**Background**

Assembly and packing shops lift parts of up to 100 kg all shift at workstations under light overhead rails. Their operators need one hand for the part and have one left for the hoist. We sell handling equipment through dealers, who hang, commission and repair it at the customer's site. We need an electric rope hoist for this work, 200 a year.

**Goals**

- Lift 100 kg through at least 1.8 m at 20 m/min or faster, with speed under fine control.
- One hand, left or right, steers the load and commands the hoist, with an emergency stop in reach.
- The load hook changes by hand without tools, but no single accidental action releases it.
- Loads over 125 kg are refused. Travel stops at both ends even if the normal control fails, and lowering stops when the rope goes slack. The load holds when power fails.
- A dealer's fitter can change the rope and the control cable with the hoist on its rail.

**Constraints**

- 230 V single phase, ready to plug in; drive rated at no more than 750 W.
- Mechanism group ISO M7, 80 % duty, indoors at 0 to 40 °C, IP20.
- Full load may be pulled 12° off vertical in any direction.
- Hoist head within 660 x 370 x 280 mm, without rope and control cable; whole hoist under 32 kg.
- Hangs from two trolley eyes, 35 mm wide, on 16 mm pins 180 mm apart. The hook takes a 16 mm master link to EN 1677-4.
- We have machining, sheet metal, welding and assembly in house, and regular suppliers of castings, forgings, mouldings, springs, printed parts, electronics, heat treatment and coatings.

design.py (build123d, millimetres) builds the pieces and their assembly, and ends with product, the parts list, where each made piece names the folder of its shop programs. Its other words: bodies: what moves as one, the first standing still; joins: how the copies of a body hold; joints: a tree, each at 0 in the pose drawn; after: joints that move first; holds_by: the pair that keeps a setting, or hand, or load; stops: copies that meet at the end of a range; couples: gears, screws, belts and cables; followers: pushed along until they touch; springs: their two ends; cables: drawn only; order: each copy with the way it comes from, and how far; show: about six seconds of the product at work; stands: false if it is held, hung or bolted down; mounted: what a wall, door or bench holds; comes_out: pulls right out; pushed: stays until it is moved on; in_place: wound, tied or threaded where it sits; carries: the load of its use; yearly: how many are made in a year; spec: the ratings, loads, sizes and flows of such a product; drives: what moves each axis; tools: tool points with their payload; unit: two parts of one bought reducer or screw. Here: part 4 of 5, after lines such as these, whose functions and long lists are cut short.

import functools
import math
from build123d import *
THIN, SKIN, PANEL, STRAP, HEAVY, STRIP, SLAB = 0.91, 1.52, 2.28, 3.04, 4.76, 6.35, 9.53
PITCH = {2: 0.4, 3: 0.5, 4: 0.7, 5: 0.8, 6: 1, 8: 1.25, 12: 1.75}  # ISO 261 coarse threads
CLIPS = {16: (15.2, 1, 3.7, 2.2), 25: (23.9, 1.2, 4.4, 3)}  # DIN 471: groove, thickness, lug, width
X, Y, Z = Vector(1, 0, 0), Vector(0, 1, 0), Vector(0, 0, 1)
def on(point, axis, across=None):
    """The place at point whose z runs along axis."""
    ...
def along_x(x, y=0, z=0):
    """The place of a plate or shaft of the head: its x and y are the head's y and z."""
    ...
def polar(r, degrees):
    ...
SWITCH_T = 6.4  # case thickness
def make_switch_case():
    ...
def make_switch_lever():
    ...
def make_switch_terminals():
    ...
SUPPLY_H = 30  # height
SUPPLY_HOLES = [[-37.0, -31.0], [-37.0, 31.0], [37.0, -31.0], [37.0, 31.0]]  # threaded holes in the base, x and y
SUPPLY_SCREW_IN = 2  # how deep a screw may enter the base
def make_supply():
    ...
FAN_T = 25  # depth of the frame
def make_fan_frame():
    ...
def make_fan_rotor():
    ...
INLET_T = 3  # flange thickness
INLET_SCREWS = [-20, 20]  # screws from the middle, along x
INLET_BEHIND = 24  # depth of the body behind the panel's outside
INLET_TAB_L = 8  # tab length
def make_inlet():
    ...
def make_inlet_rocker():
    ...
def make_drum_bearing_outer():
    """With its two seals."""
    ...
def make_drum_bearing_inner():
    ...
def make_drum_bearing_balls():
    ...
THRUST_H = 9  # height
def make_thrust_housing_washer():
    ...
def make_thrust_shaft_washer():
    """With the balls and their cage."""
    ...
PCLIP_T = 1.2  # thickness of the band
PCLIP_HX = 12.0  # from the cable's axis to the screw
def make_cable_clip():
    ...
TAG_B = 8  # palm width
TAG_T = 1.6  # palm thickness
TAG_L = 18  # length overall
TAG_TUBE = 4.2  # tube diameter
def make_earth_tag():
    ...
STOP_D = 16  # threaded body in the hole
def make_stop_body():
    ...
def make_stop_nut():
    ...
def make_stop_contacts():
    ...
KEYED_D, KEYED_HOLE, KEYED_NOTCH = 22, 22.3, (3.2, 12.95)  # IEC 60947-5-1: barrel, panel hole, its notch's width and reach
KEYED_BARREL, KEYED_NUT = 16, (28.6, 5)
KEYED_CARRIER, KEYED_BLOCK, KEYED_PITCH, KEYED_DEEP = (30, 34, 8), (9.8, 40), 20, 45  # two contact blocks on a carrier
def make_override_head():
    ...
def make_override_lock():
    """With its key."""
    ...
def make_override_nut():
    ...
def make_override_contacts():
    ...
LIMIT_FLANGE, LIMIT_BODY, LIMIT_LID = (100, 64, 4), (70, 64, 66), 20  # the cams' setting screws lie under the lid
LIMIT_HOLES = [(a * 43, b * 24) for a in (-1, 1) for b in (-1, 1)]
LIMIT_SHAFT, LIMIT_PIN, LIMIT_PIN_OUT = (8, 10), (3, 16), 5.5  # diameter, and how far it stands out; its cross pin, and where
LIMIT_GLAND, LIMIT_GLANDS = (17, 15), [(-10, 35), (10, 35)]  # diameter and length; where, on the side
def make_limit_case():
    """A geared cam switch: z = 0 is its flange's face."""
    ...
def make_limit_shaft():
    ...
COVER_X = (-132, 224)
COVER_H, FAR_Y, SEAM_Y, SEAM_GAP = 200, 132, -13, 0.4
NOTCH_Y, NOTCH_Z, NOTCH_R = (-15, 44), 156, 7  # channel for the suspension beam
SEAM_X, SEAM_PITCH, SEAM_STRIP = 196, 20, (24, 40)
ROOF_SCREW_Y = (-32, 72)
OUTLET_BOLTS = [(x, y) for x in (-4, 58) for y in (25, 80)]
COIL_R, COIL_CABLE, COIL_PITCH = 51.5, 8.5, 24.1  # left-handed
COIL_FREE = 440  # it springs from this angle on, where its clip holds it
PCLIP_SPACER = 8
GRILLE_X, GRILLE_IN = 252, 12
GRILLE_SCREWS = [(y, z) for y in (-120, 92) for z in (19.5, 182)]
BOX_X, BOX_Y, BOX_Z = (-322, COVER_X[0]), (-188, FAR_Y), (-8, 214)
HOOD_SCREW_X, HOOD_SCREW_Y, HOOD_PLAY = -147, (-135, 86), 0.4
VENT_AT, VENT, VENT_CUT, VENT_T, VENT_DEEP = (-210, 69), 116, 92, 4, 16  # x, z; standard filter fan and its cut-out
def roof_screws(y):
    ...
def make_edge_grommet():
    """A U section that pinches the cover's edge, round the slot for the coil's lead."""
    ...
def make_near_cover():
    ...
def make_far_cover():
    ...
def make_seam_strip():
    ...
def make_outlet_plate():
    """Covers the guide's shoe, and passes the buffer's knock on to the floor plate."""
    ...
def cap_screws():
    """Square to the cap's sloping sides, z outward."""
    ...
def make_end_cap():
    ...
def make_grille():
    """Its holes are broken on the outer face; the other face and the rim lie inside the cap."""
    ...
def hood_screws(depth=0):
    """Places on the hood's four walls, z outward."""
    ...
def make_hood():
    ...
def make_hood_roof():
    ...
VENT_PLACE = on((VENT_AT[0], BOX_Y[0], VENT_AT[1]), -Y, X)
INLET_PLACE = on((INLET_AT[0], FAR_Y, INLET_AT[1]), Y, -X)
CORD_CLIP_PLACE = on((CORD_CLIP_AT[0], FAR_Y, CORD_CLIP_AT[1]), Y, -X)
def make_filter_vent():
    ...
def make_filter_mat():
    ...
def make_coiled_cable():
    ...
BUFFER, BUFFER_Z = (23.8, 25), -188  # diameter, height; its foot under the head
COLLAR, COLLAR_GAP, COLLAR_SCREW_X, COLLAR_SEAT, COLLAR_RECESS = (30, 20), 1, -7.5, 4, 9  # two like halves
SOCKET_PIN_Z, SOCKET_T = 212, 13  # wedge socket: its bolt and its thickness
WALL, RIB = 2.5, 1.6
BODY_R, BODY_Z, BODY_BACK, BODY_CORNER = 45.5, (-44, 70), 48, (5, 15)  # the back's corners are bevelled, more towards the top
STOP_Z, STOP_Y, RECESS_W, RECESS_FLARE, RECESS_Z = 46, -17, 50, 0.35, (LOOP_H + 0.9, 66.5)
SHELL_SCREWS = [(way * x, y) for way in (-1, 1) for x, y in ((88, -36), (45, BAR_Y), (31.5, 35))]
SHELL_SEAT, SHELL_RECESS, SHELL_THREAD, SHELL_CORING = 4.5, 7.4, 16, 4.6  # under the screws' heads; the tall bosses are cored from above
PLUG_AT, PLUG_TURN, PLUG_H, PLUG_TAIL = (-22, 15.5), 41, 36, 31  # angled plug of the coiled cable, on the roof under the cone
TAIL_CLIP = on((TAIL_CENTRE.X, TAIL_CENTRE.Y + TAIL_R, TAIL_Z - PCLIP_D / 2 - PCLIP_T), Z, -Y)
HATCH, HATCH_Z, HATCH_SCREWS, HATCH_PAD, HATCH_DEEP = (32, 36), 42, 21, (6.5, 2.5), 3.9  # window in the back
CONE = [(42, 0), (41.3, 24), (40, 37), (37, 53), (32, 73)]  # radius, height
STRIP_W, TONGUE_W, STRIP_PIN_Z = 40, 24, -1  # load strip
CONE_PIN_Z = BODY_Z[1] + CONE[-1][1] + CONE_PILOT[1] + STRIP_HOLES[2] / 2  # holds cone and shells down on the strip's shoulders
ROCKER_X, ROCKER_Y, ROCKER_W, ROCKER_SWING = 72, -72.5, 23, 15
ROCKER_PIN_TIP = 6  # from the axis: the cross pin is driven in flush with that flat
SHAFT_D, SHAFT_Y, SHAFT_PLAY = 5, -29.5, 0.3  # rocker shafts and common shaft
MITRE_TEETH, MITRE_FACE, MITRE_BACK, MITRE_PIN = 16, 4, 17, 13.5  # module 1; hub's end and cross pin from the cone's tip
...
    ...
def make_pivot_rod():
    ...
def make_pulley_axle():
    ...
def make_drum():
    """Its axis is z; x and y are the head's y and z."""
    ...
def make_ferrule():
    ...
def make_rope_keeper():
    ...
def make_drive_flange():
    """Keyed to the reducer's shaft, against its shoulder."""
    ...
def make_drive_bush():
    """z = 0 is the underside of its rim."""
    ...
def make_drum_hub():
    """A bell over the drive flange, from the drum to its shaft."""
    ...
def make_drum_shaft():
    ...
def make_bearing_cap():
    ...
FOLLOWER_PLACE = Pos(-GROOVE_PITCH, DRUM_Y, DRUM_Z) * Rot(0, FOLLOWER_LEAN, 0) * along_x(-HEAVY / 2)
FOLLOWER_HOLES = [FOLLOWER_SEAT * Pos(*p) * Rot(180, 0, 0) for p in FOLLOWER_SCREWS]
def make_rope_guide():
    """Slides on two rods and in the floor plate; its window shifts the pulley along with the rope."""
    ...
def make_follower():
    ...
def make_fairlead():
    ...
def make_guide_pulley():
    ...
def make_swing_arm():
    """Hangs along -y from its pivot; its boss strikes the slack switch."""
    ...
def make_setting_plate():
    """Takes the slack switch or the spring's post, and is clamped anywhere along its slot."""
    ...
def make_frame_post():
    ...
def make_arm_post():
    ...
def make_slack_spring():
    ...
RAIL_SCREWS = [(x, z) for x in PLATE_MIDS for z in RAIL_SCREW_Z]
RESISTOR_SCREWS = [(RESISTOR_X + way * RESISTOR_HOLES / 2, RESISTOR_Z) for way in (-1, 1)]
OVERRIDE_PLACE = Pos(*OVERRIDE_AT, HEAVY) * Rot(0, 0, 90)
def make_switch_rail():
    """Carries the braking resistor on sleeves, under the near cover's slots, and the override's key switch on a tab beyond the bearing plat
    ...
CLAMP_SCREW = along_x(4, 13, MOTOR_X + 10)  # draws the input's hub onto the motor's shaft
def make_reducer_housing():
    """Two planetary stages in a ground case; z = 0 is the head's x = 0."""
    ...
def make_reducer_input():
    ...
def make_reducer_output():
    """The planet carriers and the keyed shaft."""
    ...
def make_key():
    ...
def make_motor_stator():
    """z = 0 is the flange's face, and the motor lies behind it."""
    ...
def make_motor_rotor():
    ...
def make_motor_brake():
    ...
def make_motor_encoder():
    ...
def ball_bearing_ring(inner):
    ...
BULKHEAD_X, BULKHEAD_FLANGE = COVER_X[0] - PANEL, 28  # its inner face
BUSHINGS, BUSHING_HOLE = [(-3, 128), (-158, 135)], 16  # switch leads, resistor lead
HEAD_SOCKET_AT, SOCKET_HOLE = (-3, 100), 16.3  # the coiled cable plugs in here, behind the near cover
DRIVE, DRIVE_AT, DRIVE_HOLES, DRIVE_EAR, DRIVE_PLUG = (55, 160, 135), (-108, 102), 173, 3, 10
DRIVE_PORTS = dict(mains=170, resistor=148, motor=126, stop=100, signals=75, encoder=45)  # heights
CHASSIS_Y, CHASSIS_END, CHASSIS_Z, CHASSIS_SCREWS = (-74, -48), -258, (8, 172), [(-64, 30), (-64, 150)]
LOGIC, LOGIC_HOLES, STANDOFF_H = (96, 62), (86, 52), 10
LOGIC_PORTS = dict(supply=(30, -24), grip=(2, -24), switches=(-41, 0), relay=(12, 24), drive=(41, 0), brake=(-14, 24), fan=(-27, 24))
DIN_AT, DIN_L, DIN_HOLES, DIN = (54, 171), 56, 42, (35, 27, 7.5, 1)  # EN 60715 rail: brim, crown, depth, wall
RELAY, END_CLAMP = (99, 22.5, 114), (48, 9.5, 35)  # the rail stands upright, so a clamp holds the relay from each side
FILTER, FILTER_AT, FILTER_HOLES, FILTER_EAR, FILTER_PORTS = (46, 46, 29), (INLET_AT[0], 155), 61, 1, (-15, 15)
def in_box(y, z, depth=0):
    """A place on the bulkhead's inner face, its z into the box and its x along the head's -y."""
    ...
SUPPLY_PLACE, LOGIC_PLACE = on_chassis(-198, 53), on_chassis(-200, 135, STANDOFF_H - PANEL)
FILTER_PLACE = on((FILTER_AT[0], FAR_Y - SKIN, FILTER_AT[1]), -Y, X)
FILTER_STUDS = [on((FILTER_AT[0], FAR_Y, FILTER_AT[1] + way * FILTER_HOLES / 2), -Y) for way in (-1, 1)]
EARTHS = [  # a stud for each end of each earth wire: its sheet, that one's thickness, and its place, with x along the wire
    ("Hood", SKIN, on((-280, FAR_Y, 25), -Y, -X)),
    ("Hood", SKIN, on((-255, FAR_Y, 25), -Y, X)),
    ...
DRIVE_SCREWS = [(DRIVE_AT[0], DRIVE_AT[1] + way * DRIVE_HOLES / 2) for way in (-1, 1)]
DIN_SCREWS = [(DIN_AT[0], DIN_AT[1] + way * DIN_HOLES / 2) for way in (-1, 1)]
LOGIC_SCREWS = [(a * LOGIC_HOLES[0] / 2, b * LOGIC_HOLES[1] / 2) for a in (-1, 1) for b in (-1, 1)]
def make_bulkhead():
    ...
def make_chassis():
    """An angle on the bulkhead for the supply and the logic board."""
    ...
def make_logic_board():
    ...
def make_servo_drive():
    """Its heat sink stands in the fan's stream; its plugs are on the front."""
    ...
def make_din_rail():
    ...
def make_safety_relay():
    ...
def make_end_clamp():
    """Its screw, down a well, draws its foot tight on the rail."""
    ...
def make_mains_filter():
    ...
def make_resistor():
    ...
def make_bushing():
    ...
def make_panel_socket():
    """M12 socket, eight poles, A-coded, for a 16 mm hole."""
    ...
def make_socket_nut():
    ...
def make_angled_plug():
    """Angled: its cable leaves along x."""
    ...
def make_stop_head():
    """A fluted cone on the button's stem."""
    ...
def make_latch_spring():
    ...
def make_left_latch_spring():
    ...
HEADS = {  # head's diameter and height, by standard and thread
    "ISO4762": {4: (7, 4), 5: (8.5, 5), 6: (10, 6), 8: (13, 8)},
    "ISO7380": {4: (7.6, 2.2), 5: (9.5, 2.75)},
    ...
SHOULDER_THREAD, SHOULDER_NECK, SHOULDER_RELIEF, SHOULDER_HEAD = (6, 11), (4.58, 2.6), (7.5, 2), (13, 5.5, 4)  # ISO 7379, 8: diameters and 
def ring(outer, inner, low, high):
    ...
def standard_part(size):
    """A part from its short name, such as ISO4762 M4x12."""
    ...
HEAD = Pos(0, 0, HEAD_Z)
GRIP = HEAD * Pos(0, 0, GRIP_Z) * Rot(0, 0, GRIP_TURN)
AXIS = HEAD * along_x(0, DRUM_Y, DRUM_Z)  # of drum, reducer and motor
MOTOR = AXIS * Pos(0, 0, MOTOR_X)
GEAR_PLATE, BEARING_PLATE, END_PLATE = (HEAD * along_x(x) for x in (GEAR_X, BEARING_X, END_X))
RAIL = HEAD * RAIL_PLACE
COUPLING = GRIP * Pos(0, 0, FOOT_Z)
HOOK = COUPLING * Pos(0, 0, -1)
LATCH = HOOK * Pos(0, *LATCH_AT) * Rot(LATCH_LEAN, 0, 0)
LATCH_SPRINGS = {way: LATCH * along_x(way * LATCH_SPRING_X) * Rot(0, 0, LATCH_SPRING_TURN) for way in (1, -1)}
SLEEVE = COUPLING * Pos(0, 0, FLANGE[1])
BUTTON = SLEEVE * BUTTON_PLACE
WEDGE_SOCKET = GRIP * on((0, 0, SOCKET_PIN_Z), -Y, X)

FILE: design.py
STOP = GRIP * on((0, STOP_Y, STOP_Z), -Y, X)
GRIP_PLUG = GRIP * Pos(*PLUG_AT, BODY_Z[1]) * Rot(0, 0, PLUG_TURN)
LOAD_PIN = GRIP * on((0, -LOAD_PIN_SPAN / 2, STRIP_PIN_Z), Y, -Z)
SENSOR = GRIP * on((0, SHAFT_Y, SENSOR_Z), -Z, X)
COLLARS = [HEAD * Pos(0, 0, BUFFER_Z - COLLAR[1]) * Rot(0, 0, turn) for turn in (40, 220)]
KEEPER_PLACE = AXIS * on((0, ANCHOR_FLAT, ANCHOR_X), Y, Z)
CLIP_PLACE = HEAD * on((0, COIL_R, -STRAP - PCLIP_SPACER), -Z, Y)
HEAD_PLUG = HEAD * on((COVER_X[0], *HEAD_SOCKET_AT), X, -Z)
CORD_CLIP = HEAD * CORD_CLIP_PLACE
FAN = HEAD * VENT_PLACE * Pos(0, 0, -VENT_DEEP - FAN_T) * Rot(0, 0, 180)
SWITCH = BEARING_PLATE * SLACK_PLACE
LIMIT = AXIS * Pos(0, 0, BEARING_OUT + LIMIT_GAP)
OVERRIDE = RAIL * OVERRIDE_PLACE
END_CLAMPS = [HEAD * in_box(DIN_AT[0], DIN_AT[1] + way * (RELAY[1] + END_CLAMP[1]) / 2) for way in (-1, 1)]
FLIP = Rot(180, 0, 0)


def outside(y, z, out=0):
    """A place on the bearing plate's outer face."""
    return HEAD * along_x(BEARING_OUT + out, y, z)


def lifted(place, points, z=0):
    return [place * Pos(*p, z) for p in points]


def gear_places(common):
    return [GRIP * (on((way * ROCKER_X, SHAFT_Y, 0), -X * way, Z) * Rot(0, 0, -way * HALF_TOOTH) if common else on((way * ROCKER_X, SHAFT_Y, 0), -Y, X)) for way in (1, -1)]


ROCKERS = [GRIP * Pos(way * ROCKER_X, ROCKER_Y, 0) * Rot(0, 90 - 90 * way, 0) for way in (1, -1)]
LEVER = GRIP * Pos(LEVER_X, SHAFT_Y, 0)
TROLLEY_PINS = [HEAD * on((x, BEAM_MID - TROLLEY_SPAN / 2, TROLLEY_Z), Y) for x in TROLLEY_X]
PIVOT, GUIDE_ROD, AXLE = (HEAD * along_x((GEAR_X + BEARING_OUT - span) / 2, *p) for span, p in ((PIVOT_L, RODS[0]), (ROD_SPAN, RODS[1]), (AXLE_SPAN, (AXLE_Y, AXLE_Z))))
ARMS = [PIVOT * Pos(0, 0, z - SLAB / 2) for z in (PIVOT_PINS, PIVOT_L - PIVOT_PINS)]
GUARDS = lifted(AXIS, GUARD_RODS, BEARING_X - (DRUM_SPACER_L + GUARD_SPAN) / 2)

SLACK_SPRING_PLACE = outside(POST_Y[0], SPRING_Z, POST_HOOK) * along_x(-HOOK_REACH)
EARTH_TAGS = [HEAD * place * Pos(0, 0, t) for _, t, place in EARTHS]
INLET_HOLES = [HEAD * INLET_PLACE * Pos(x, 0) for x in INLET_SCREWS]


def rod_clips(rods, span):
    return [place * end for place in rods for end in (FLIP, Pos(0, 0, span))]


# The drive pins, and the screws of drum, drive, guide, frame, beam and collar, are set with medium thread-locker
STANDARD = {  # size, and the place of each copy
    "Motor screw": ("ISO4762 M6x20", [p * FLIP for p in lifted(MOTOR, MOTOR_SCREWS, -MOTOR_FLANGE)]),
    "Reducer screw": ("ISO4762 M8x30", [p * FLIP for p in lifted(MOTOR, REDUCER_SCREWS)]),
    "Clamp screw": ("ISO4762 M4x12", [AXIS * CLAMP_SCREW]),
    "Hub set screw": ("ISO4026 M6x6", [AXIS * along_x(OUTPUT_D / 2 - 4 + KEY[1] + 6, 0, SET_SCREW_X)]),
    "Hub screw": ("ISO4762 M5x16", lifted(AXIS, HUB_SCREWS, DRUM_X[1] + HUB_FLANGE[1])),
    "Hub dowel": ("ISO2338 5x16", lifted(AXIS, [HUB_DOWEL], DRUM_X[1] - 8)),
    "Drive pin": (f"ISO7379 {DRIVE_PIN[0]}x{DRIVE_PIN[1]}", lifted(AXIS, DRIVE_PINS, DRIVE_FLANGE_X[1] - DRIVE_SEAT)),
    "Keeper screw": ("ISO7380 M4x10", lifted(KEEPER_PLACE, KEEPER_SCREWS, STRAP)),
    "Drum circlip": ("DIN471 25", [AXIS * Pos(0, 0, BEARING_OUT)]),
    "Bearing screw": ("ISO4762 M5x16", lifted(AXIS, BEARING_SCREWS, BEARING_OUT + STRAP)),
    "Gear plate bolt": ("DIN6921 M6x20", [p * FLIP for p in lifted(GEAR_PLATE, DRUM_SPACERS)]),
    "Box spacer bolt": ("DIN6921 M6x20", lifted(GEAR_PLATE, BOX_SPACERS, GEAR_T)),
    "Bearing plate bolt": ("DIN6921 M6x25", lifted(BEARING_PLATE, DRUM_SPACERS, BEARING_T)),
    "Bulkhead bolt": ("DIN6921 M6x12", [HEAD * in_box(*p) for p in BOX_SPACERS]),
    "Beam screw": ("ISO4762 M8x20", lifted(HEAD, BEAM_SCREWS[:4], NOTCH_Z)),
    "End plate screw": ("ISO4762 M5x16", lifted(HEAD, BEAM_SCREWS[4:], NOTCH_Z)),
    "Trolley circlip": ("DIN471 16", rod_clips(TROLLEY_PINS, TROLLEY_SPAN)),
    "Rod clip": ("DIN6799 8", rod_clips([GUIDE_ROD], ROD_SPAN)),
    "Guard rod clip": ("DIN6799 8", rod_clips(GUARDS, GUARD_SPAN)),
    "Arm pin": (f"ISO8752 {ARM_PIN}x{ARM_W}", [p * along_x(-ARM_W / 2, 0, SLAB / 2) for p in ARMS]),
    "Setting screw": ("ISO7380 M4x12", [BEARING_PLATE * p * Pos(0, 0, HEAVY) for p in SETTING_HOLES]),
    "Axle clip": ("DIN6799 8", rod_clips([AXLE], AXLE_SPAN)),
    "Follower screw": ("ISO7380 M5x20", [HEAD * p * Pos(0, 0, HEAVY) for p in FOLLOWER_HOLES]),
    "Rail screw": ("ISO7380 M5x12", lifted(RAIL, RAIL_SCREWS, HEAVY)),
    "Resistor screw": ("ISO7380 M4x16", lifted(RAIL, RESISTOR_SCREWS, HEAVY + RESISTOR_GAP + 2)),
    "Floor screw": ("ISO10642 M5x16", [HEAD * Pos(0, 0, SKIN + 0.1) * p for p in FLOOR_SCREWS]),
    "Limit switch screw": ("ISO4762 M4x30", lifted(LIMIT, LIMIT_HOLES, LIMIT_FLANGE[2])),
    "Limit switch pin": (f"ISO8752 {LIMIT_PIN[0]}x{LIMIT_PIN[1]}", [LIMIT * along_x(-LIMIT_PIN[1] / 2, 0, -LIMIT_PIN_OUT)]),
    "Slack switch screw": ("ISO7045 M2x10", [hole * Pos(0, 0, SWITCH_T) for hole in switch_holes(SWITCH)]),
    "Roof screw": ("ISO7380 M5x10", [HEAD * Pos(*p) for y in ROOF_SCREW_Y for p in roof_screws(y)]),
    "Seam screw": ("ISO7380 M5x8", [HEAD * on((SEAM_X, SEAM_Y + way * SEAM_PITCH / 2, 0), -Z) for way in (1, -1)]),
    "Cap screw": ("ISO7380 M5x12", [HEAD * p for p in cap_screws()]),
    "Grille screw": ("TAPPING 2.9x9.5", [HEAD * on((GRILLE_X - SKIN, *p), -X) for p in GRILLE_SCREWS]),
    "Outlet bolt": ("DIN6921 M6x12", [p * FLIP for p in lifted(HEAD, OUTLET_BOLTS, -STRAP)]),
    "Clip screw": ("ISO7380 M4x20", [CLIP_PLACE * Pos(PCLIP_HX, 0, 2 * PCLIP_T + 0.2)]),
    "Hood nut": ("CLINCH M5", [HEAD * p * FLIP for p in hood_screws(SKIN + HOOD_PLAY + PANEL)]),
    "Hood screw": ("ISO7380 M5x8", [HEAD * p for p in hood_screws()]),
    "Inlet nut": ("CLINCH M3", [p * Pos(0, 0, -SKIN) * FLIP for p in INLET_HOLES]),
    "Inlet screw": ("ISO10642 M3x8", [p * Pos(0, 0, INLET_T + 0.15) for p in INLET_HOLES]),
    "Cord clip nut": ("CLINCH M4", [CORD_CLIP * Pos(PCLIP_HX, 0, -SKIN) * FLIP]),
    "Cord clip screw": ("ISO7380 M4x8", [CORD_CLIP * Pos(PCLIP_HX, 0, 2 * PCLIP_T + 0.2)]),
    "Filter stud": ("STUD M4x10", [HEAD * p for p in FILTER_STUDS]),
    "Filter nut": ("ISO10511 M4", [HEAD * p * Pos(0, 0, SKIN + FILTER_EAR) for p in FILTER_STUDS]),
    "Earth stud": ("STUD M4x10", [HEAD * place for *_, place in EARTHS]),
    "Earth nut": ("ISO10511 M4", [p * Pos(0, 0, TAG_T) * Rot(0, 0, 30) for p in EARTH_TAGS]),
    "Drive nut": ("CLINCH M5", [HEAD * in_box(*p, -PANEL) * FLIP for p in DRIVE_SCREWS]),
    "Drive screw": ("ISO7380 M5x8", [HEAD * in_box(*p, DRIVE_EAR) for p in DRIVE_SCREWS]),
    "Bulkhead nut": ("CLINCH M4", [HEAD * in_box(*p, -PANEL) * FLIP for p in CHASSIS_SCREWS + DIN_SCREWS]),
    "Chassis screw": ("ISO7380 M4x8", [HEAD * in_box(*p, PANEL) for p in CHASSIS_SCREWS]),
    "DIN rail screw": ("ISO7380 M4x6", [HEAD * in_box(*p, DIN[3]) for p in DIN_SCREWS]),
    "Supply screw": ("ISO7045 M3x4", [p * FLIP for p in lifted(HEAD * SUPPLY_PLACE, SUPPLY_HOLES, -PANEL)]),
    "Standoff": ("STANDOFF M3x10", lifted(HEAD * LOGIC_PLACE, LOGIC_SCREWS, -STANDOFF_H)),
    "Board screw": ("ISO7045 M3x6", lifted(HEAD * LOGIC_PLACE, LOGIC_SCREWS, BOARD_T)),
    "Collar screw": ("ISO4762 M5x12", [p * COLLAR_SCREW for p in COLLARS]),
    "Socket bolt": ("ISO4762 M8x25", [WEDGE_SOCKET * Pos(0, 0, SOCKET_T / 2)]),
    "Socket bolt nut": ("ISO10511 M8", [WEDGE_SOCKET * FLIP * Pos(0, 0, SOCKET_T / 2)]),
    "Load pin clip": ("DIN6799 8", rod_clips([LOAD_PIN], LOAD_PIN_SPAN)),
    "Cone pin": ("ISO8752 3x20", [GRIP * on((0, -10, CONE_PIN_Z), Y)]),
    "Bracket screw": ("ISO7380 M4x10", [GRIP * p for p in bracket_screws(STRAP)]),
    "Tail clip screw": ("ISO7380 M4x8", [GRIP * TAIL_CLIP * Pos(PCLIP_HX, 0, 2 * PCLIP_T + 0.2)]),
    "Shell screw": ("TAPPING 3.5x16", [p * FLIP for p in lifted(GRIP, SHELL_SCREWS, -SHELL_SEAT)]),
    "Rear cover screw": ("TAPPING 2.9x9.5", [GRIP * p * Pos(0, 0, HATCH_PAD[1] + 2) for p in HATCH_PADS]),
    "Sensor screw": ("TAPPING 2.9x9.5", lifted(SENSOR, [(x, 0) for x in SENSOR_HOLES], BOARD_T)),
    "Rocker pin": ("ISO8752 2x10", [p * on((ROCKER_PIN_TIP, 0, 0), -X) for p in ROCKERS]),
    "Rocker gear pin": ("ISO8752 2x10", [p * along_x(-5, 0, MITRE_PIN) for p in gear_places(False)]),
    "Shaft gear pin": ("ISO8752 2x10", [p * along_x(-5, 0, MITRE_PIN) for p in gear_places(True)]),
    "Lever pin": ("ISO8752 2x10", [LEVER * on((0, 0, 5), -Z)]),
    "Magnet": ("MAGNET 6x3", [LEVER * Pos(0, 0, LEVER_TOP - 3)]),
    "Cage screw": ("TAPPING 2.9x13", [LEVER * Pos(0, 0, CAGE_Z[1])]),
    "Swivel nut pin": ("ISO8752 3x20", [COUPLING * on((0, -10, NUT_PIN_Z), Y)]),
    "Locking ball": ("BALL 10", [COUPLING * p for p in ball_places()]),
    "Hook pin": (f"RIVET 5x{HOOK_PIN_GRIP}", [HOOK * along_x(HOOK_PIN_GRIP / 2, 0, HOOK_PIN_Z)]),
    "Latch rivet": (f"RIVET 3x{LATCH_GRIP}", [LATCH * along_x(LATCH_GRIP / 2)]),
}


def fitted(name):
    size, places = STANDARD[name]
    return [place * standard_part(size) for place in places]


if __name__ == "__main__":
    drum_spacer, box_spacer, guard_rod, trolley_pin, lug = make_drum_spacer(), make_box_spacer(), make_guard_rod(), make_trolley_pin(), make_lug()
    swing_arm, setting_plate, drive_bush = make_swing_arm(), make_setting_plate(), make_drive_bush()
    bushing, end_clamp, limit_sleeve = make_bushing(), make_end_clamp(), ring(8, 4.3, -LIMIT_GAP, 0)
    rocker, rocker_shaft, centring_spring = make_rocker(), make_rocker_shaft(), make_centring_spring()
    mitre_gear, centring_plunger, earth_tag = make_mitre_gear(), make_centring_plunger(), make_earth_tag()
    collar, resistor_sleeve = make_collar(), ring(8, 4.3, 0, RESISTOR_GAP)
    assembly = Compound(children=[
        GEAR_PLATE * make_gear_plate(),  # Gear plate-1
        BEARING_PLATE * make_bearing_plate(),  # Bearing plate-1
        HEAD * Pos(0, 0, SKIN) * make_floor_plate(),  # Floor plate-1
        END_PLATE * make_end_plate(),  # End plate-1
        *[p * drum_spacer for p in lifted(GEAR_PLATE, DRUM_SPACERS, GEAR_T)],  # Drum spacer
        *[p * box_spacer for p in lifted(GEAR_PLATE, BOX_SPACERS, -BOX_SPACER_L)],  # Box spacer
        HEAD * make_beam(),  # Beam-1
        *[HEAD * on((x, y, TROLLEY_Z), -Y, X) * lug for x in TROLLEY_X for y in (BEAM_Y[0] + 2 * HEAVY, BEAM_Y[1] - HEAVY)],  # Lug
        *[p * trolley_pin for p in TROLLEY_PINS],  # Trolley pin
        MOTOR * make_motor_stator(),  # Motor stator-1
        MOTOR * make_motor_rotor(),  # Motor rotor-1
        MOTOR * make_motor_brake(),  # Motor brake-1
        MOTOR * make_motor_encoder(),  # Motor encoder-1
        AXIS * make_reducer_housing(),  # Reducer housing-1
        AXIS * make_reducer_input(),  # Reducer input-1
        AXIS * make_reducer_output(),  # Reducer output-1
        AXIS * on((OUTPUT_D / 2 - 4, 0, KEY_X), X, Z) * make_key(),  # Key-1
        AXIS * make_drum(),  # Drum-1
        AXIS * make_drive_flange(),  # Drive flange-1
        *[p * drive_bush for p in lifted(AXIS, DRIVE_PINS, HUB_RECESS[1])],  # Drive bush
        AXIS * make_drum_hub(),  # Drum hub-1
        AXIS * make_drum_shaft(),  # Drum shaft-1
        AXIS * along_x(ANCHOR_POCKET[0] + 0.6, ANCHOR_R, ANCHOR_X) * make_ferrule(),  # Ferrule-1
        KEEPER_PLACE * make_rope_keeper(),  # Rope keeper-1
        AXIS * Pos(0, 0, DRUM_X[0]) * make_drum_bearing_outer(),  # Drum bearing outer ring-1
        AXIS * Pos(0, 0, DRUM_X[0]) * make_drum_bearing_balls(),  # Drum bearing balls-1
        AXIS * Pos(0, 0, DRUM_X[0]) * make_drum_bearing_inner(),  # Drum bearing inner ring-1
        AXIS * Pos(0, 0, BEARING_OUT - BALL_BEARING[2]) * ball_bearing_ring(False),  # End bearing outer ring-1
        AXIS * Pos(0, 0, BEARING_OUT - BALL_BEARING[2]) * ball_bearing_ring(True),  # End bearing inner ring-1
        AXIS * Pos(0, 0, BEARING_OUT) * make_bearing_cap(),  # Bearing cap-1
        HEAD * make_rope_guide(),  # Rope guide-1
        HEAD * FOLLOWER_PLACE * make_follower(),  # Follower-1
        GUIDE_ROD * make_guide_rod(),  # Guide rod-1
        PIVOT * make_pivot_rod(),  # Pivot rod-1
        *[p * guard_rod for p in GUARDS],  # Guard rod
        AXLE * make_pulley_axle(),  # Pulley axle-1
        HEAD * along_x(0, AXLE_Y, AXLE_Z) * make_guide_pulley(),  # Guide pulley-1
        *[p * swing_arm for p in ARMS],  # Swing arm
        *[BEARING_PLATE * p * setting_plate for p in SETTING_PLACES],  # Setting plate
        outside(POST_Y[0], SPRING_Z) * make_arm_post(),  # Arm post-1
        outside(POST_Y[1], SPRING_Z) * make_frame_post(),  # Frame post-1
        SLACK_SPRING_PLACE * make_slack_spring(),  # Slack spring-1
        RAIL * make_switch_rail(),  # Switch rail-1
        *[p * resistor_sleeve for p in lifted(RAIL, RESISTOR_SCREWS, HEAVY)],  # Resistor sleeve
        RAIL * Pos(RESISTOR_X, RESISTOR_Z, HEAVY + RESISTOR_GAP) * make_resistor(),  # Braking resistor-1
        SWITCH * make_switch_case(),  # Switch case-1
        SWITCH * make_switch_lever(),  # Switch lever-1
        SWITCH * make_switch_terminals(),  # Switch terminals-1
        LIMIT * make_limit_case(),  # Limit switch case-1
        LIMIT * make_limit_shaft(),  # Limit switch shaft-1
        *[p * limit_sleeve for p in lifted(LIMIT, LIMIT_HOLES)],  # Limit switch sleeve
        OVERRIDE * make_override_head(),  # Override switch head-1
        OVERRIDE * make_override_lock(),  # Override switch lock-1
        OVERRIDE * Pos(0, 0, -HEAVY) * make_override_nut(),  # Override switch nut-1
        OVERRIDE * make_override_contacts(),  # Override switch contacts-1
        HEAD * make_near_cover(),  # Near cover-1
        HEAD * make_edge_grommet(),  # Edge grommet-1
        HEAD * make_far_cover(),  # Far cover-1
        HEAD * Pos(SEAM_X, SEAM_Y, SKIN) * make_seam_strip(),  # Seam strip-1
        HEAD * make_fairlead(),  # Fairlead-1
        HEAD * Pos(0, 0, -STRAP) * make_outlet_plate(),  # Outlet plate-1
        HEAD * make_end_cap(),  # End cap-1
        HEAD * along_x(GRILLE_X - SKIN) * make_grille(),  # Grille-1
        HEAD * make_bulkhead(),  # Bulkhead-1
        HEAD * make_chassis(),  # Chassis-1
        HEAD * make_hood(),  # Hood-1
        HEAD * Pos(0, 0, BOX_Z[1] - SKIN) * make_hood_roof(),  # Hood roof-1
        HEAD * in_box(*DRIVE_AT) * make_servo_drive(),  # Servo drive-1
        HEAD * SUPPLY_PLACE * make_supply(),  # Power supply-1
        HEAD * LOGIC_PLACE * make_logic_board(),  # Logic board-1
        HEAD * in_box(*DIN_AT) * make_din_rail(),  # DIN rail-1
        HEAD * in_box(*DIN_AT) * make_safety_relay(),  # Safety relay-1
        *[p * end_clamp for p in END_CLAMPS],  # End clamp
        HEAD * FILTER_PLACE * make_mains_filter(),  # Mains filter-1
        HEAD * INLET_PLACE * make_inlet(),  # Mains inlet-1
        HEAD * INLET_PLACE * make_inlet_rocker(),  # Mains switch-1
        *[p * earth_tag for p in EARTH_TAGS],  # Earth tag
        HEAD * VENT_PLACE * make_filter_vent(),  # Filter vent-1
        HEAD * VENT_PLACE * Pos(0, 0, -2) * make_filter_mat(),  # Filter mat-1
        FAN * make_fan_frame(),  # Fan frame-1
        FAN * make_fan_rotor(),  # Fan rotor-1
        *[HEAD * in_box(*p) * bushing for p in BUSHINGS],  # Bushing
        HEAD_PLUG * make_panel_socket(),  # Head socket-1
        HEAD_PLUG * Pos(0, 0, -PANEL) * FLIP * make_socket_nut(),  # Head socket nut-1
        HEAD_PLUG * make_angled_plug(),  # Head plug-1
        CORD_CLIP * make_cable_clip(),  # Cord clip-1
        CLIP_PLACE * make_cable_clip(),  # Cable clip-1
        CLIP_PLACE * Pos(PCLIP_HX, 0) * ring(8, 4.3, -PCLIP_SPACER, 0),  # Clip spacer-1
        HEAD * Pos(0, 0, coil_point(COIL_FREE)[0].Z) * Rot(0, 0, COIL_FREE + 180) * make_coiled_cable(),  # Coiled cable-1
        HEAD * Pos(0, 0, BUFFER_Z) * make_buffer(),  # Buffer-1
        *[p * collar for p in COLLARS],  # Collar
        WEDGE_SOCKET * make_wedge_socket(),  # Wedge socket-1
        WEDGE_SOCKET * make_rope_end(),  # Rope end-1
        WEDGE_SOCKET * make_socket_wedge(),  # Socket wedge-1
        WEDGE_SOCKET * make_rope_clip(),  # Rope clip-1
        GRIP * on((0, STRIP / 2, 0), -Y, X) * make_load_strip(),  # Load strip-1
        GRIP * make_upper_shell(),  # Upper shell-1
        GRIP * make_lower_shell(),  # Lower shell-1
        GRIP * HATCH_PLACE * make_rear_cover(),  # Rear cover-1
        GRIP * Pos(0, 0, BODY_Z[1]) * make_cone(),  # Cone-1
        GRIP * Pos(0, 0, BODY_Z[1] + CONE[-1][1]) * make_cone_cap(),  # Cone cap-1
        *[p * rocker for p in ROCKERS],  # Rocker
        *[GRIP * on((way * ROCKER_X, ROCKER_SHAFT_Y[0], 0), Y, X) * rocker_shaft for way in (1, -1)],  # Rocker shaft
        *[p * mitre_gear for p in gear_places(False)],  # Rocker gear
        *[p * mitre_gear for p in gear_places(True)],  # Shaft gear
        GRIP * on((-COMMON_END, SHAFT_Y, 0), X, Z) * make_common_shaft(),  # Common shaft-1
        LEVER * make_lever(),  # Sensor lever-1
        *[p * centring_spring for p in lifted(GRIP, spring_seats(), SPRING_FLOOR)],  # Centring spring
        *[p * centring_plunger for p in lifted(GRIP, spring_seats())],  # Centring plunger
        GRIP * make_centring_cage(),  # Centring cage-1
        SENSOR * make_sensor_board(),  # Sensor board-1
        STOP * make_stop_body(),  # Stop button body-1
        STOP * make_stop_head(),  # Stop button head-1
        STOP * make_stop_nut(),  # Stop button nut-1
        STOP * make_stop_contacts(),  # Stop button contacts-1
        GRIP_PLUG * make_panel_socket(),  # Grip socket-1
        GRIP_PLUG * Pos(0, 0, -WALL) * FLIP * make_socket_nut(),  # Grip socket nut-1
        GRIP_PLUG * make_angled_plug(),  # Grip plug-1
        GRIP * make_cable_tail(),  # Cable tail-1
        GRIP * make_clip_bracket(),  # Clip bracket-1
        GRIP * TAIL_CLIP * make_cable_clip(),  # Tail clip-1
        LOAD_PIN * make_load_pin(),  # Load pin-1
        GRIP * make_swivel_cup(),  # Swivel cup-1
        COUPLING * Pos(0, 0, SHANK_SEAT - THRUST_H) * make_thrust_housing_washer(),  # Thrust bearing seat-1
        COUPLING * Pos(0, 0, SHANK_SEAT - THRUST_H) * make_thrust_shaft_washer(),  # Thrust bearing race-1
        COUPLING * make_coupling_socket(),  # Coupling socket-1
        COUPLING * Pos(0, 0, SHANK_SEAT) * make_swivel_washer(),  # Swivel washer-1
        COUPLING * Pos(0, 0, NUT_Z) * make_castle_nut(),  # Swivel nut-1
        SLEEVE * make_lock_ring(),  # Lock ring-1
        SLEEVE * make_sleeve(),  # Sleeve-1
        SLEEVE * Pos(0, 0, LOCK_SEAT) * make_locking_spring(),  # Locking spring-1
        SLEEVE * Pos(CATCH_X, 0) * make_catch_stud(),  # Catch stud-1
        BUTTON * make_catch_button(),  # Catch button-1
        BUTTON * Pos(0, 0, BUTTON_FLOOR[1]) * make_catch_spring(),  # Catch spring-1
        COUPLING * make_coupling_pin(),  # Coupling pin-1
        HOOK * make_hook(),  # Hook-1
        LATCH * make_latch(),  # Latch-1

        LATCH_SPRINGS[1] * make_latch_spring(),  # Latch spring-1
        LATCH_SPRINGS[-1] * make_left_latch_spring(),  # Left latch spring-1
        *fitted("Motor screw"),  # Motor screw
        *fitted("Reducer screw"),  # Reducer screw
        *fitted("Clamp screw"),  # Clamp screw
        *fitted("Hub set screw"),  # Hub set screw
        *fitted("Hub screw"),  # Hub screw
        *fitted("Hub dowel"),  # Hub dowel
        *fitted("Drive pin"),  # Drive pin
        *fitted("Keeper screw"),  # Keeper screw
        *fitted("Drum circlip"),  # Drum circlip
        *fitted("Bearing screw"),  # Bearing screw
        *fitted("Gear plate bolt"),  # Gear plate bolt
        *fitted("Box spacer bolt"),  # Box spacer bolt
        *fitted("Bearing plate bolt"),  # Bearing plate bolt
        *fitted("Bulkhead bolt"),  # Bulkhead bolt
        *fitted("Beam screw"),  # Beam screw
        *fitted("End plate screw"),  # End plate screw
        *fitted("Trolley circlip"),  # Trolley circlip
        *fitted("Rod clip"),  # Rod clip
        *fitted("Guard rod clip"),  # Guard rod clip
        *fitted("Arm pin"),  # Arm pin
        *fitted("Setting screw"),  # Setting screw
        *fitted("Axle clip"),  # Axle clip
        *fitted("Follower screw"),  # Follower screw
        *fitted("Rail screw"),  # Rail screw
        *fitted("Resistor screw"),  # Resistor screw
        *fitted("Floor screw"),  # Floor screw
        *fitted("Limit switch screw"),  # Limit switch screw
        *fitted("Limit switch pin"),  # Limit switch pin
        *fitted("Slack switch screw"),  # Slack switch screw
        *fitted("Roof screw"),  # Roof screw
        *fitted("Seam screw"),  # Seam screw
        *fitted("Cap screw"),  # Cap screw
        *fitted("Grille screw"),  # Grille screw
        *fitted("Outlet bolt"),  # Outlet bolt
        *fitted("Clip screw"),  # Clip screw
        *fitted("Hood nut"),  # Hood nut
        *fitted("Hood screw"),  # Hood screw
        *fitted("Inlet nut"),  # Inlet nut
        *fitted("Inlet screw"),  # Inlet screw
        *fitted("Cord clip nut"),  # Cord clip nut
        *fitted("Cord clip screw"),  # Cord clip screw
        *fitted("Filter stud"),  # Filter stud
        *fitted("Filter nut"),  # Filter nut
        *fitted("Earth stud"),  # Earth stud
        *fitted("Earth nut"),  # Earth nut
        *fitted("Drive nut"),  # Drive nut
        *fitted("Drive screw"),  # Drive screw
        *fitted("Bulkhead nut"),  # Bulkhead nut
        *fitted("Chassis screw"),  # Chassis screw
        *fitted("DIN rail screw"),  # DIN rail screw
        *fitted("Supply screw"),  # Supply screw
        *fitted("Standoff"),  # Standoff
        *fitted("Board screw"),  # Board screw
        *fitted("Collar screw"),  # Collar screw
        *fitted("Socket bolt"),  # Socket bolt
        *fitted("Socket bolt nut"),  # Socket bolt nut
        *fitted("Load pin clip"),  # Load pin clip
        *fitted("Cone pin"),  # Cone pin
        *fitted("Bracket screw"),  # Bracket screw
        *fitted("Tail clip screw"),  # Tail clip screw
        *fitted("Shell screw"),  # Shell screw
        *fitted("Rear cover screw"),  # Rear cover screw
        *fitted("Sensor screw"),  # Sensor screw
        *fitted("Rocker pin"),  # Rocker pin
        *fitted("Rocker gear pin"),  # Rocker gear pin
        *fitted("Shaft gear pin"),  # Shaft gear pin
        *fitted("Lever pin"),  # Lever pin
        *fitted("Magnet"),  # Magnet
        *fitted("Cage screw"),  # Cage screw
        *fitted("Swivel nut pin"),  # Swivel nut pin
        *fitted("Locking ball"),  # Locking ball
        *fitted("Hook pin"),  # Hook pin
        *fitted("Latch rivet"),  # Latch rivet
    ])


# ---------------------------------------------------------------- the product
def xyz(vector):
    return [round(v, 4) + 0 for v in vector]


def at(place, *point):
    return xyz((place * Pos(*point)).position)


def towards(place, way=Z):
    return xyz((place * Pos(way)).position - place.position)


def one(*names):
    return [f"{name}-1" for name in names]


def each(name, count=None):
    return [f"{name}-{k + 1}" for k in range(count or len(STANDARD[name][1]))]


def made(folder, material, finish, **more):
    return {"folder": folder, "material": material, "finish": finish, **more}


def bought(name, material, finish, grams, **more):
    return {"bought": name, "material": material, "finish": finish, "grams": grams, **more}


def thread(male, d, pitch, start, end, point=(0, 0)):
    return {"male": male, "d": d, "pitch": pitch, "from": [*point, start], "to": [*point, end]}


def catalogue(size):
    kind, numbers = size.split()
    d, *rest = [float(n) for n in numbers.lstrip("M").split("x")]
    if kind == "DIN6921":
        return bought(f"hex flange bolt M6 x {rest[0]:g}, class 8.8, zinc plated, DIN 6921", "steel, class 8.8", "zinc steel", round(5.4 + 0.175 * rest[0], 1), threads=[thread(True, d, PITCH[d], -2, -rest[0])])
    if kind == "DIN471":
        groove, t = CLIPS[d][:2]
        return bought(f"shaft circlip DIN 471 {d:g} x {t:g}, groove {groove} x {t + 0.1:g}", "spring steel", "blackened spring steel", {16: 0.8, 25: 1.8}[d], flexible=True)
    if kind == "ISO8752":
        return bought(f"slotted spring pin ISO 8752 {d:g} x {rest[0]:g}, heavy duty", "spring steel", "oiled spring steel", round(0.0037 * d * d * rest[0], 2), flexible=d < 4)
    if kind == "ISO7379":
        m, long = SHOULDER_THREAD
        return bought(f"shoulder screw {d:g} x {rest[0]:g}, M{m}, ISO 7379, 12.9", "alloy steel 12.9", "blackened steel", 15.1, threads=[thread(True, m, PITCH[m], -SHOULDER_NECK[1], -long)])
    if kind == "RIVET":
        return {"bought": size, "finish": "blackened steel"}
    return {"bought": size, "finish": "zinc steel"} if kind in HEADS else {"bought": size}


def put(copies, way, travel, **more):
    return {"put": one(copies) if isinstance(copies, str) else copies, "from": xyz(way), "travel": travel, **more}


def group(name, steps, way, travel):
    return [{"group": name, "steps": steps}, put([f"@{name}"], way, travel)]


def fasten(name, travel=40, way=Z, only=None):
    """Each copy of a standard part comes along its own axis; those that come the same way, in one step."""
    steps = {}
    for k, (copy, place) in enumerate(zip(each(name), STANDARD[name][1])):
        if only is None or k in only:
            steps.setdefault(tuple(towards(place, way)), []).append(copy)
    return [put(copies, direction, travel) for direction, copies in steps.items()]


def run(body, place, d, *corners):
    """A cable's points and ways: straight between corners, and round each at 3.6 diameters."""
    points = [Vector(at(place, *p)) for p in corners]
    ways = [(b - a).normalized() for a, b in zip(points, points[1:])]
    marks = [(points[0], ways[0])]
    for corner, before, after in zip(points[1:], ways, ways[1:]):
        reach = 3.6 * d * math.tan(math.radians(before.get_angle(after)) / 2)
        marks += [(corner - before * reach, before), (corner + after * reach, after)]
    return [[body, xyz(p), xyz(way)] for p, way in [*marks, (points[-1], ways[-1])]]


def lead(d, *corners, finish="grey rubber", body="frame", place=HEAD):
    return {"d": d, "finish": finish, "through": run(body, place, d, *corners)}


def marks(body, place, pairs):
    return [[body, at(place, *point), towards(place, way)] for point, way in pairs]


def wound(degrees):
    """The rope on the drum, and the way it runs towards the hook. Its first turn steps aside from the anchor, clear of the keeper."""
    r, left = DRUM_PITCH_D / 2, max(0, 1 - (degrees - ROPE_ENDS) / ROPE_STEPS)
    aside = ANCHOR_X - (180 - ROPE_ENDS) / 360 * GROOVE_PITCH
    lead = GROOVE_PITCH + (left > 0) * aside * 360 / ROPE_STEPS
    return Vector(*polar(r, degrees), (180 - degrees) / 360 * GROOVE_PITCH + aside * left), Vector(*polar(2 * math.pi * r, degrees + 90), -lead).normalized()


def board_port(name, rise=0):
    return tuple((LOGIC_PLACE * Pos(*LOGIC_PORTS[name], BOARD_T + rise)).position)


def drive_port(name, out=0):
    return (BULKHEAD_X - DRIVE[2] - DRIVE_PLUG - out, DRIVE_AT[0], DRIVE_PORTS[name])


def tag_end(k, out=0):
    return tuple((HEAD.inverse() * EARTH_TAGS[k] * Pos(TAG_L - TAG_B / 2 + out, 0, TAG_TUBE / 2)).position)


def earthing(sheet):
    """The steps that press a sheet's earth studs in, and fit their tags and nuts."""
    own = [k for k, (name, *_) in enumerate(EARTHS) if name == sheet]
    tags = [put([f"Earth tag-{k + 1}"], towards(EARTH_TAGS[k]), 15) for k in own]
    return [*fasten("Earth stud", 15, -Z, own), *tags, *fasten("Earth nut", 15, only=own)]


def to_frame(d, pole, bushing, window, *tail):
    """From so far along the switches' plug, through the bushing and both plates' windows, so far off their middles."""
    port, (y, z) = Vector(board_port("switches")) + Z * pole, (BUSHINGS[0][0], BUSHINGS[0][1] + bushing)
    return lead(d, port, (port.X, y, z), (-115, y, z), in_window(-55, window), in_window(tail[0][0], window), *tail)


def in_window(x, shift):
    return (x, WIRE_WINDOW[0][0] + shift[0], WIRE_WINDOW[0][1] + shift[1])


def limit_gland(k, out=0):
    rise, along = LIMIT_GLANDS[k]
    return (BEARING_OUT + LIMIT_GAP + along, DRUM_Y - LIMIT_BODY[0] / 2 - LIMIT_GLAND[1] - out, DRUM_Z + rise)


ROPE_LEAVES, ROPE_ENDS, ROPE_STEPS = 184, 140 - 360 * (round(ANCHOR_X / GROOVE_PITCH) - 1), 270  # angles on the drum
FILTER_Y, RELAY_Y, SUPPLY_Y = FAR_Y - SKIN - FILTER[2] - 6, DIN_AT[0] - RELAY[0] / 2, CHASSIS_Y[1] + SUPPLY_H - 12
OVERRIDE_X, OVERRIDE_Y, OVERRIDE_Z = OVERRIDE_AT[0] + KEYED_BLOCK[1] / 2, PLATE_Y[0] - HEAVY + KEYED_DEEP - 8, OVERRIDE_AT[1] + KEYED_PITCH / 2  # its terminals
INLET_Y, SOCKET_FOOT = FAR_Y - INLET_BEHIND - INLET_TAB_L, BODY_Z[1] - 9
EARTH = "#7ab829 rubber"

ALU, SHEET_ALU, NYLON = "aluminium 6061-T6", "aluminium 5052-H32", "PA6-GF30"
BLUE, GREY, ORANGE = "#06306b", "#8f8f8d", "#d2620a"
SERVO = "brushless servo motor 750 W 230 V, 2.4 N m, 3000 rpm, 80 flange, with 24 V 4.5 N m brake, absolute encoder and thermistor"
REDUCER = "planetary reducer 40:1, two stages, 110 N m, 80 spigot, keyed 25 shaft"
THIN_BEARING, THRUST_BEARING = "thin section bearing 80 x 100 x 10, radial, 15 kN, sealed and greased for life (61816-2RS)", "single direction axial ball bearing 15 x 28 x 9, 10 kN"
MICROSWITCH = "subminiature microswitch with lever, 20 x 10, 5 A, solder"
LIMIT_SWITCH = "geared cam limit switch 7.5:1, flange mounted, four worm-set cams, six positive-opening contacts to IEC 60947-5-1, 24 V 3 A, two glands"
KEY_SWITCH = "panel key switch 22 mm, 2 positions, spring return, 2 NO, 24 V 3 A"
STOP_BUTTON = "latching stop button for a 16 mm hole, fluted red cone 30 mm, two opening contacts, 24 V 2 A"
MAINS_INLET = "IEC appliance inlet with switch and T 5 A fuse, C14, 10 A, screwed, with a latch for its plug"
FILTER_FAN = "filter fan 116 x 116 for a 92 cut-out, 24 V 2.4 W, 25 m3/h, snap-in"
ROPE_SOCKET = "rope wedge socket EN 13411-7 for 5 mm rope, with wedge and clip"
PANEL_SOCKET, ANGLED_PLUG = "M12 panel socket, 8 poles, A-coded, M16 x 1.5", "M12 plug, 8 poles, A-coded, angled, moulded onto the coiled cable"
MITRE_GEAR = "mitre gear module 1, 16 teeth, bore 5, case-hardened steel, cross-drilled 2 under a tooth"

GRIP_FRONT, GRIP_RIGHT = Vector(towards(GRIP, -Y)), Vector(towards(GRIP, X))
MOTOR_PARTS = one("Motor stator", "Motor rotor", "Motor brake", "Motor encoder")
CATCH_PRESSED = {"catch": round(BUTTON_TRAVEL, 2)}
PLUNGER_NAMES = ["front plunger", "back plunger"]
BALL_NAMES = [f"ball {k + 1}" for k in range(BALLS)]


product = {
    "name": "Electric wire rope hoist, 100 kg",
    "yearly": 200,
    "pieces": {
        "Gear plate": made("gear_plate", ALU, "aluminium"),
        "Bearing plate": made("bearing_plate", ALU, "aluminium"),
        "Floor plate": made("floor_plate", SHEET_ALU, "aluminium"),
        "End plate": made("end_plate", SHEET_ALU, "aluminium"),
        "Drum spacer": made("drum_spacer", ALU, "aluminium"),
        "Box spacer": made("box_spacer", ALU, "aluminium"),
        "Beam": made("beam", "mild steel S235", "zinc steel"),
        "Lug": made("lug", "mild steel S235", "zinc steel"),
        "Trolley pin": made("trolley_pin", "steel C45", "blackened steel"),
        "Drum": made("drum", "steel C45", "blackened steel"),
        "Drive flange": made("drive_flange", "steel C45", "blackened steel"),
        "Drum hub": made("drum_hub", "steel C45", "blackened steel"),
        "Drum shaft": made("drum_shaft", "steel C45", "steel"),
        "Rope keeper": made("rope_keeper", "stainless steel 304", "stainless steel"),
        "Bearing cap": made("bearing_cap", "stainless steel 304", "stainless steel"),
        "Rope guide": made("rope_guide", "acetal (POM)", "white plastic"),
        "Follower": made("follower", "phosphor bronze", "bronze"),
        "Guide rod": made("guide_rod", "hardened shaft steel", "ground steel"),
        "Pivot rod": made("pivot_rod", "hardened shaft steel", "ground steel"),
        "Guard rod": made("guard_rod", "stainless steel 303", "stainless steel"),
        "Pulley axle": made("pulley_axle", "hardened shaft steel", "ground steel"),
        "Guide pulley": made("guide_pulley", "acetal (POM)", "white plastic"),
        "Swing arm": made("swing_arm", SHEET_ALU, "aluminium"),
        "Setting plate": made("setting_plate", SHEET_ALU, "aluminium"),
        "Arm post": made("arm_post", "stainless steel 303", "stainless steel"),
        "Frame post": made("frame_post", "stainless steel 303", "stainless steel"),
        "Slack spring": made("slack_spring", "spring steel", "steel"),
        "Switch rail": made("switch_rail", SHEET_ALU, "aluminium"),
        "Near cover": made("near_cover", SHEET_ALU, f"{GREY} paint"),
        "Far cover": made("far_cover", SHEET_ALU, f"{GREY} paint"),
        "Seam strip": made("seam_strip", "stainless steel 304", "stainless steel"),
        "Fairlead": made("fairlead", "tool steel O1", "blackened steel"),
        "Outlet plate": made("outlet_plate", "stainless steel 304", "stainless steel"),
        "End cap": made("end_cap", "PC-ABS", f"{BLUE} plastic"),
        "Grille": made("grille", SHEET_ALU, "#b4b4b6 paint"),
        "Bulkhead": made("bulkhead", SHEET_ALU, f"{BLUE} paint"),
        "Chassis": made("chassis", SHEET_ALU, "aluminium"),
        "Hood": made("hood", SHEET_ALU, f"{BLUE} paint"),
        "Hood roof": made("hood_roof", SHEET_ALU, f"{BLUE} paint"),
        "Logic board": made("logic_board", "FR4", "green"),
        "Buffer": made("buffer", "rubber NBR", "black rubber"),
        "Collar": made("collar", "stainless steel 303", "stainless steel"),
        "Load strip": made("load_strip", "structural steel S355", "blackened steel"),
        "Clip bracket": made("clip_bracket", "mild steel S235", "black paint"),
        "Upper shell": made("upper_shell", NYLON, f"{ORANGE} plastic"),
        "Lower shell": made("lower_shell", NYLON, f"{ORANGE} plastic"),
        "Rear cover": made("rear_cover", NYLON, f"{ORANGE} plastic"),
        "Cone": made("cone", "PC-ABS", "black plastic"),
        "Cone cap": made("cone_cap", "TPU", "#e8921a rubber"),
        "Rocker": made("rocker", NYLON, "black plastic"),
        "Rocker shaft": made("rocker_shaft", "stainless steel 303", "stainless steel"),
        "Common shaft": made("common_shaft", "stainless steel 303", "stainless steel"),
        "Sensor lever": made("sensor_lever", "PA12", "white plastic"),
        "Centring spring": made("centring_spring", "spring steel", "steel"),
        "Centring plunger": made("centring_plunger", "stainless steel 303", "stainless steel"),
        "Centring cage": made("centring_cage", "PA12", "white plastic"),
        "Sensor board": made("sensor_board", "FR4", "green"),
        "Load pin": made("load_pin", "steel C45", "blackened steel"),
        "Swivel cup": made("swivel_cup", "steel C45", "blackened steel"),
        "Swivel washer": made("swivel_washer", "steel C45", "blackened steel"),
        "Coupling socket": made("coupling_socket", "alloy steel 42CrMo4", "steel"),
        "Lock ring": made("lock_ring", "alloy steel 42CrMo4", "blackened steel"),
        "Sleeve": made("sleeve", "acetal (POM)", "black plastic"),
        "Locking spring": made("locking_spring", "spring steel", "blackened steel"),
        "Catch stud": made("catch_stud", "alloy steel 42CrMo4", "steel"),
        "Catch button": made("catch_button", "stainless steel 303", "stainless steel"),
        "Catch spring": made("catch_spring", "spring steel", "steel"),
        "Coupling pin": made("coupling_pin", "alloy steel 42CrMo4", "blackened steel"),
        "Hook": made("hook", "alloy steel 42CrMo4", "black paint"),
        "Latch": made("latch", "stainless steel 304", "black paint"),
        "Latch spring": made("latch_spring", "spring steel", "steel", flexible=True),
        "Left latch spring": made("left_latch_spring", "spring steel", "steel", flexible=True),
        "Motor stator": bought(SERVO, "aluminium and steel", "black paint", 1750),
        "Motor rotor": bought(SERVO, "steel", "steel", 750),
        "Motor brake": bought(SERVO, "steel", "black paint", 600),
        "Motor encoder": bought(SERVO, "pa6", "black plastic", 100),
        "Reducer housing": bought(REDUCER, "steel", "steel", 1950, threads=[thread(False, 6, 1, MOTOR_X, MOTOR_X + 13, p) for p in MOTOR_SCREWS]),
        "Reducer input": bought(REDUCER, "steel", "steel", 200, threads=[{"male": False, "d": 4, "pitch": 0.7, "from": at(CLAMP_SCREW, 0, 0, -4.6), "to": at(CLAMP_SCREW, 0, 0, -15)}]),
        "Reducer output": bought(REDUCER, "steel", "steel", 850),
        "Key": bought("parallel key DIN6885 A 8 x 7 x 32, steel C45", "steel C45", "steel", 13),
        "Drive bush": bought("flanged bush for pin couplings, 8 x 14 x 11, polyurethane 92 Shore A", "TPU", "orange rubber", 1.5),
        "Ferrule": bought("swaged end stop for 5 mm rope, 9 x 16", "steel", "zinc steel", 5),
        "Drum bearing outer ring": bought(THIN_BEARING, "bearing steel", "ground steel", 70),
        "Drum bearing balls": bought(THIN_BEARING, "steel balls in a brass cage", "brass", 19),
        "Drum bearing inner ring": bought(THIN_BEARING, "bearing steel", "ground steel", 62),
        "End bearing outer ring": {"bought": "BEARING 6205"},
        "End bearing inner ring": {"bought": "BEARING 6205"},
        "Braking resistor": bought("braking resistor 50 ohm 200 W, aluminium case 165 x 60 x 30, with thermal cut-out", "aluminium", "aluminium", 400),
        "Resistor sleeve": bought("spacer sleeve 8 x 4.3, 10 long, stainless", "stainless steel", "stainless steel", 2.8),
        "Switch case": bought(MICROSWITCH, "pbt", "black plastic", 1.5),
        "Switch lever": bought(MICROSWITCH, "stainless steel", "stainless steel", 0.2),
        "Switch terminals": bought(MICROSWITCH, "brass", "brass", 0.3),
        "Limit switch case": bought(LIMIT_SWITCH, "pbt, glass-filled", "black plastic", 290),
        "Limit switch shaft": bought(LIMIT_SWITCH, "stainless steel", "stainless steel", 17),
        "Limit switch sleeve": bought("spacer sleeve 8 x 4.3, 15 long, stainless", "stainless steel", "stainless steel", 4.2),
        "Override switch head": bought(KEY_SWITCH, "pa6", "black plastic", 12, threads=[thread(True, KEYED_D, 1.5, -2, -KEYED_BARREL)]),
        "Override switch lock": bought(KEY_SWITCH, "zinc alloy", "chrome", 24),
        "Override switch nut": bought(KEY_SWITCH, "pa6", "grey plastic", 2.5, threads=[thread(False, KEYED_D, 1.5, 0, -KEYED_NUT[1])]),
        "Override switch contacts": bought(KEY_SWITCH, "pa6", "grey plastic", 31),
        "Servo drive": bought("servo drive 230 V 750 W, 4.5 A, 13.5 A peak, with brake chopper, brake output, limit inputs and safe torque off", "aluminium", "dark grey plastic", 1000),
        "Power supply": bought("enclosed power supply 24 V 50 W, 2.2 A, 99 x 82 x 30", "aluminium", "aluminium", 230, threads=[thread(False, 3, 0.5, 0, SUPPLY_SCREW_IN, p) for p in SUPPLY_HOLES]),
        "DIN rail": bought("top-hat rail EN 60715 35 x 7.5, slotted, 56 long", "steel", "zinc steel", 20),
        "Safety relay": bought("safety relay 24 V, two channels, 2 NO at once and 2 NO delayed 0.2 s, 6 A, 22.5 wide", "pa6", "yellow plastic", 190),
        "End clamp": bought("screw end clamp for top-hat rail 35, 9.5 wide", "pa6", "grey plastic", 12),
        "Mains filter": bought("mains filter 250 V 6 A, chassis mount", "steel", "tin", 110),
        "Mains inlet": bought(MAINS_INLET, "pa6", "black plastic", 28),
        "Mains switch": bought(MAINS_INLET, "pc", "red plastic", 1.5),
        "Earth tag": bought("bare ring terminal 2.5 mm2, M4", "copper, tinned", "tin", 1.2),
        "Filter vent": bought(FILTER_FAN, "abs", "white plastic", 90),
        "Filter mat": bought(FILTER_FAN, "felt", "grey", 3),
        "Fan frame": bought(FILTER_FAN, "pbt, glass-filled", "black plastic", 44),
        "Fan rotor": bought(FILTER_FAN, "pbt, glass-filled", "dark grey plastic", 30),
        "Bushing": bought("snap bushing for a 16 mm hole, bore 13, nylon", "pa6", "black plastic", 0.8, flexible=True),
        "Edge grommet": bought("clip-on edge grommet strip for 1.5 mm sheet, EPDM, cut to length", "rubber EPDM", "grey rubber", 2, flexible=True),
        **dict.fromkeys(("Cable clip", "Cord clip", "Tail clip"), bought("nylon P-clip 8 mm, 10 wide, M4, black", "pa6", "black plastic", 0.75, flexible=True)),
        "Clip spacer": bought("nylon spacer sleeve 8 x 4.3, 8 long, black", "pa6", "black plastic", 0.3),
        "Coiled cable": bought("coiled cable, polyurethane, 8 x 0.5 mm2 screened, 111 across, stretches to 3 m", "TPU", "black rubber", 620, flexible=True),
        "Cable tail": bought("coiled cable, polyurethane, 8 x 0.5 mm2 screened: its lower end", "TPU", "black rubber", 4, flexible=True),
        "Rope end": bought("rotation-resistant wire rope 5 mm, 19 x 7, EN 12385-4, grade 1960, galvanised, breaking at 16 kN, ends fused: its lower end", "steel", "zinc steel", 35),
        "Wedge socket": bought(ROPE_SOCKET, "steel", "dark grey paint", 190),
        "Socket wedge": bought(ROPE_SOCKET, "steel", "zinc steel", 30),
        "Rope clip": bought(ROPE_SOCKET, "steel", "zinc steel", 18),
        "Rocker gear": bought(MITRE_GEAR, "case-hardened steel 16MnCr5", "steel", 10),
        "Shaft gear": bought(MITRE_GEAR, "case-hardened steel 16MnCr5", "steel", 10),
        "Stop button body": bought(STOP_BUTTON, "pa6", "black plastic", 5, threads=[thread(True, STOP_D, 1, -9.5, -0.5)]),
        "Stop button head": bought(STOP_BUTTON, "pa6", "red plastic", 6),
        "Stop button nut": bought(STOP_BUTTON, "pa6", "grey plastic", 1.5, threads=[thread(False, STOP_D, 1, -5.9, -2)]),
        "Stop button contacts": bought(STOP_BUTTON, "pa6", "grey plastic", 5),
        **dict.fromkeys(("Grip socket", "Head socket"), bought(PANEL_SOCKET, "brass", "nickel", 16, threads=[thread(True, 16, 1.5, 0, -9), thread(True, 12, 1, 4, 14)])),
        **dict.fromkeys(("Grip socket nut", "Head socket nut"), bought(PANEL_SOCKET, "brass", "nickel", 4.5, threads=[thread(False, 16, 1.5, 0, 5)])),
        **dict.fromkeys(("Grip plug", "Head plug"), bought(ANGLED_PLUG, "TPU", "black plastic", 18, threads=[thread(False, 12, 1, 4, 14)])),
        "Swivel nut": bought("castle nut DIN 935 M12, class 8, zinc plated", "steel", "zinc steel", 17, threads=[thread(False, 12, PITCH[12], 0, CASTLE[1])]),
        "Thrust bearing seat": bought(THRUST_BEARING, "bearing steel 100Cr6", "ground steel", 8.9),
        "Thrust bearing race": bought(THRUST_BEARING, "bearing steel 100Cr6", "ground steel", 15.1),
        **{name: catalogue(size) for name, (size, _) in STANDARD.items()},
    },
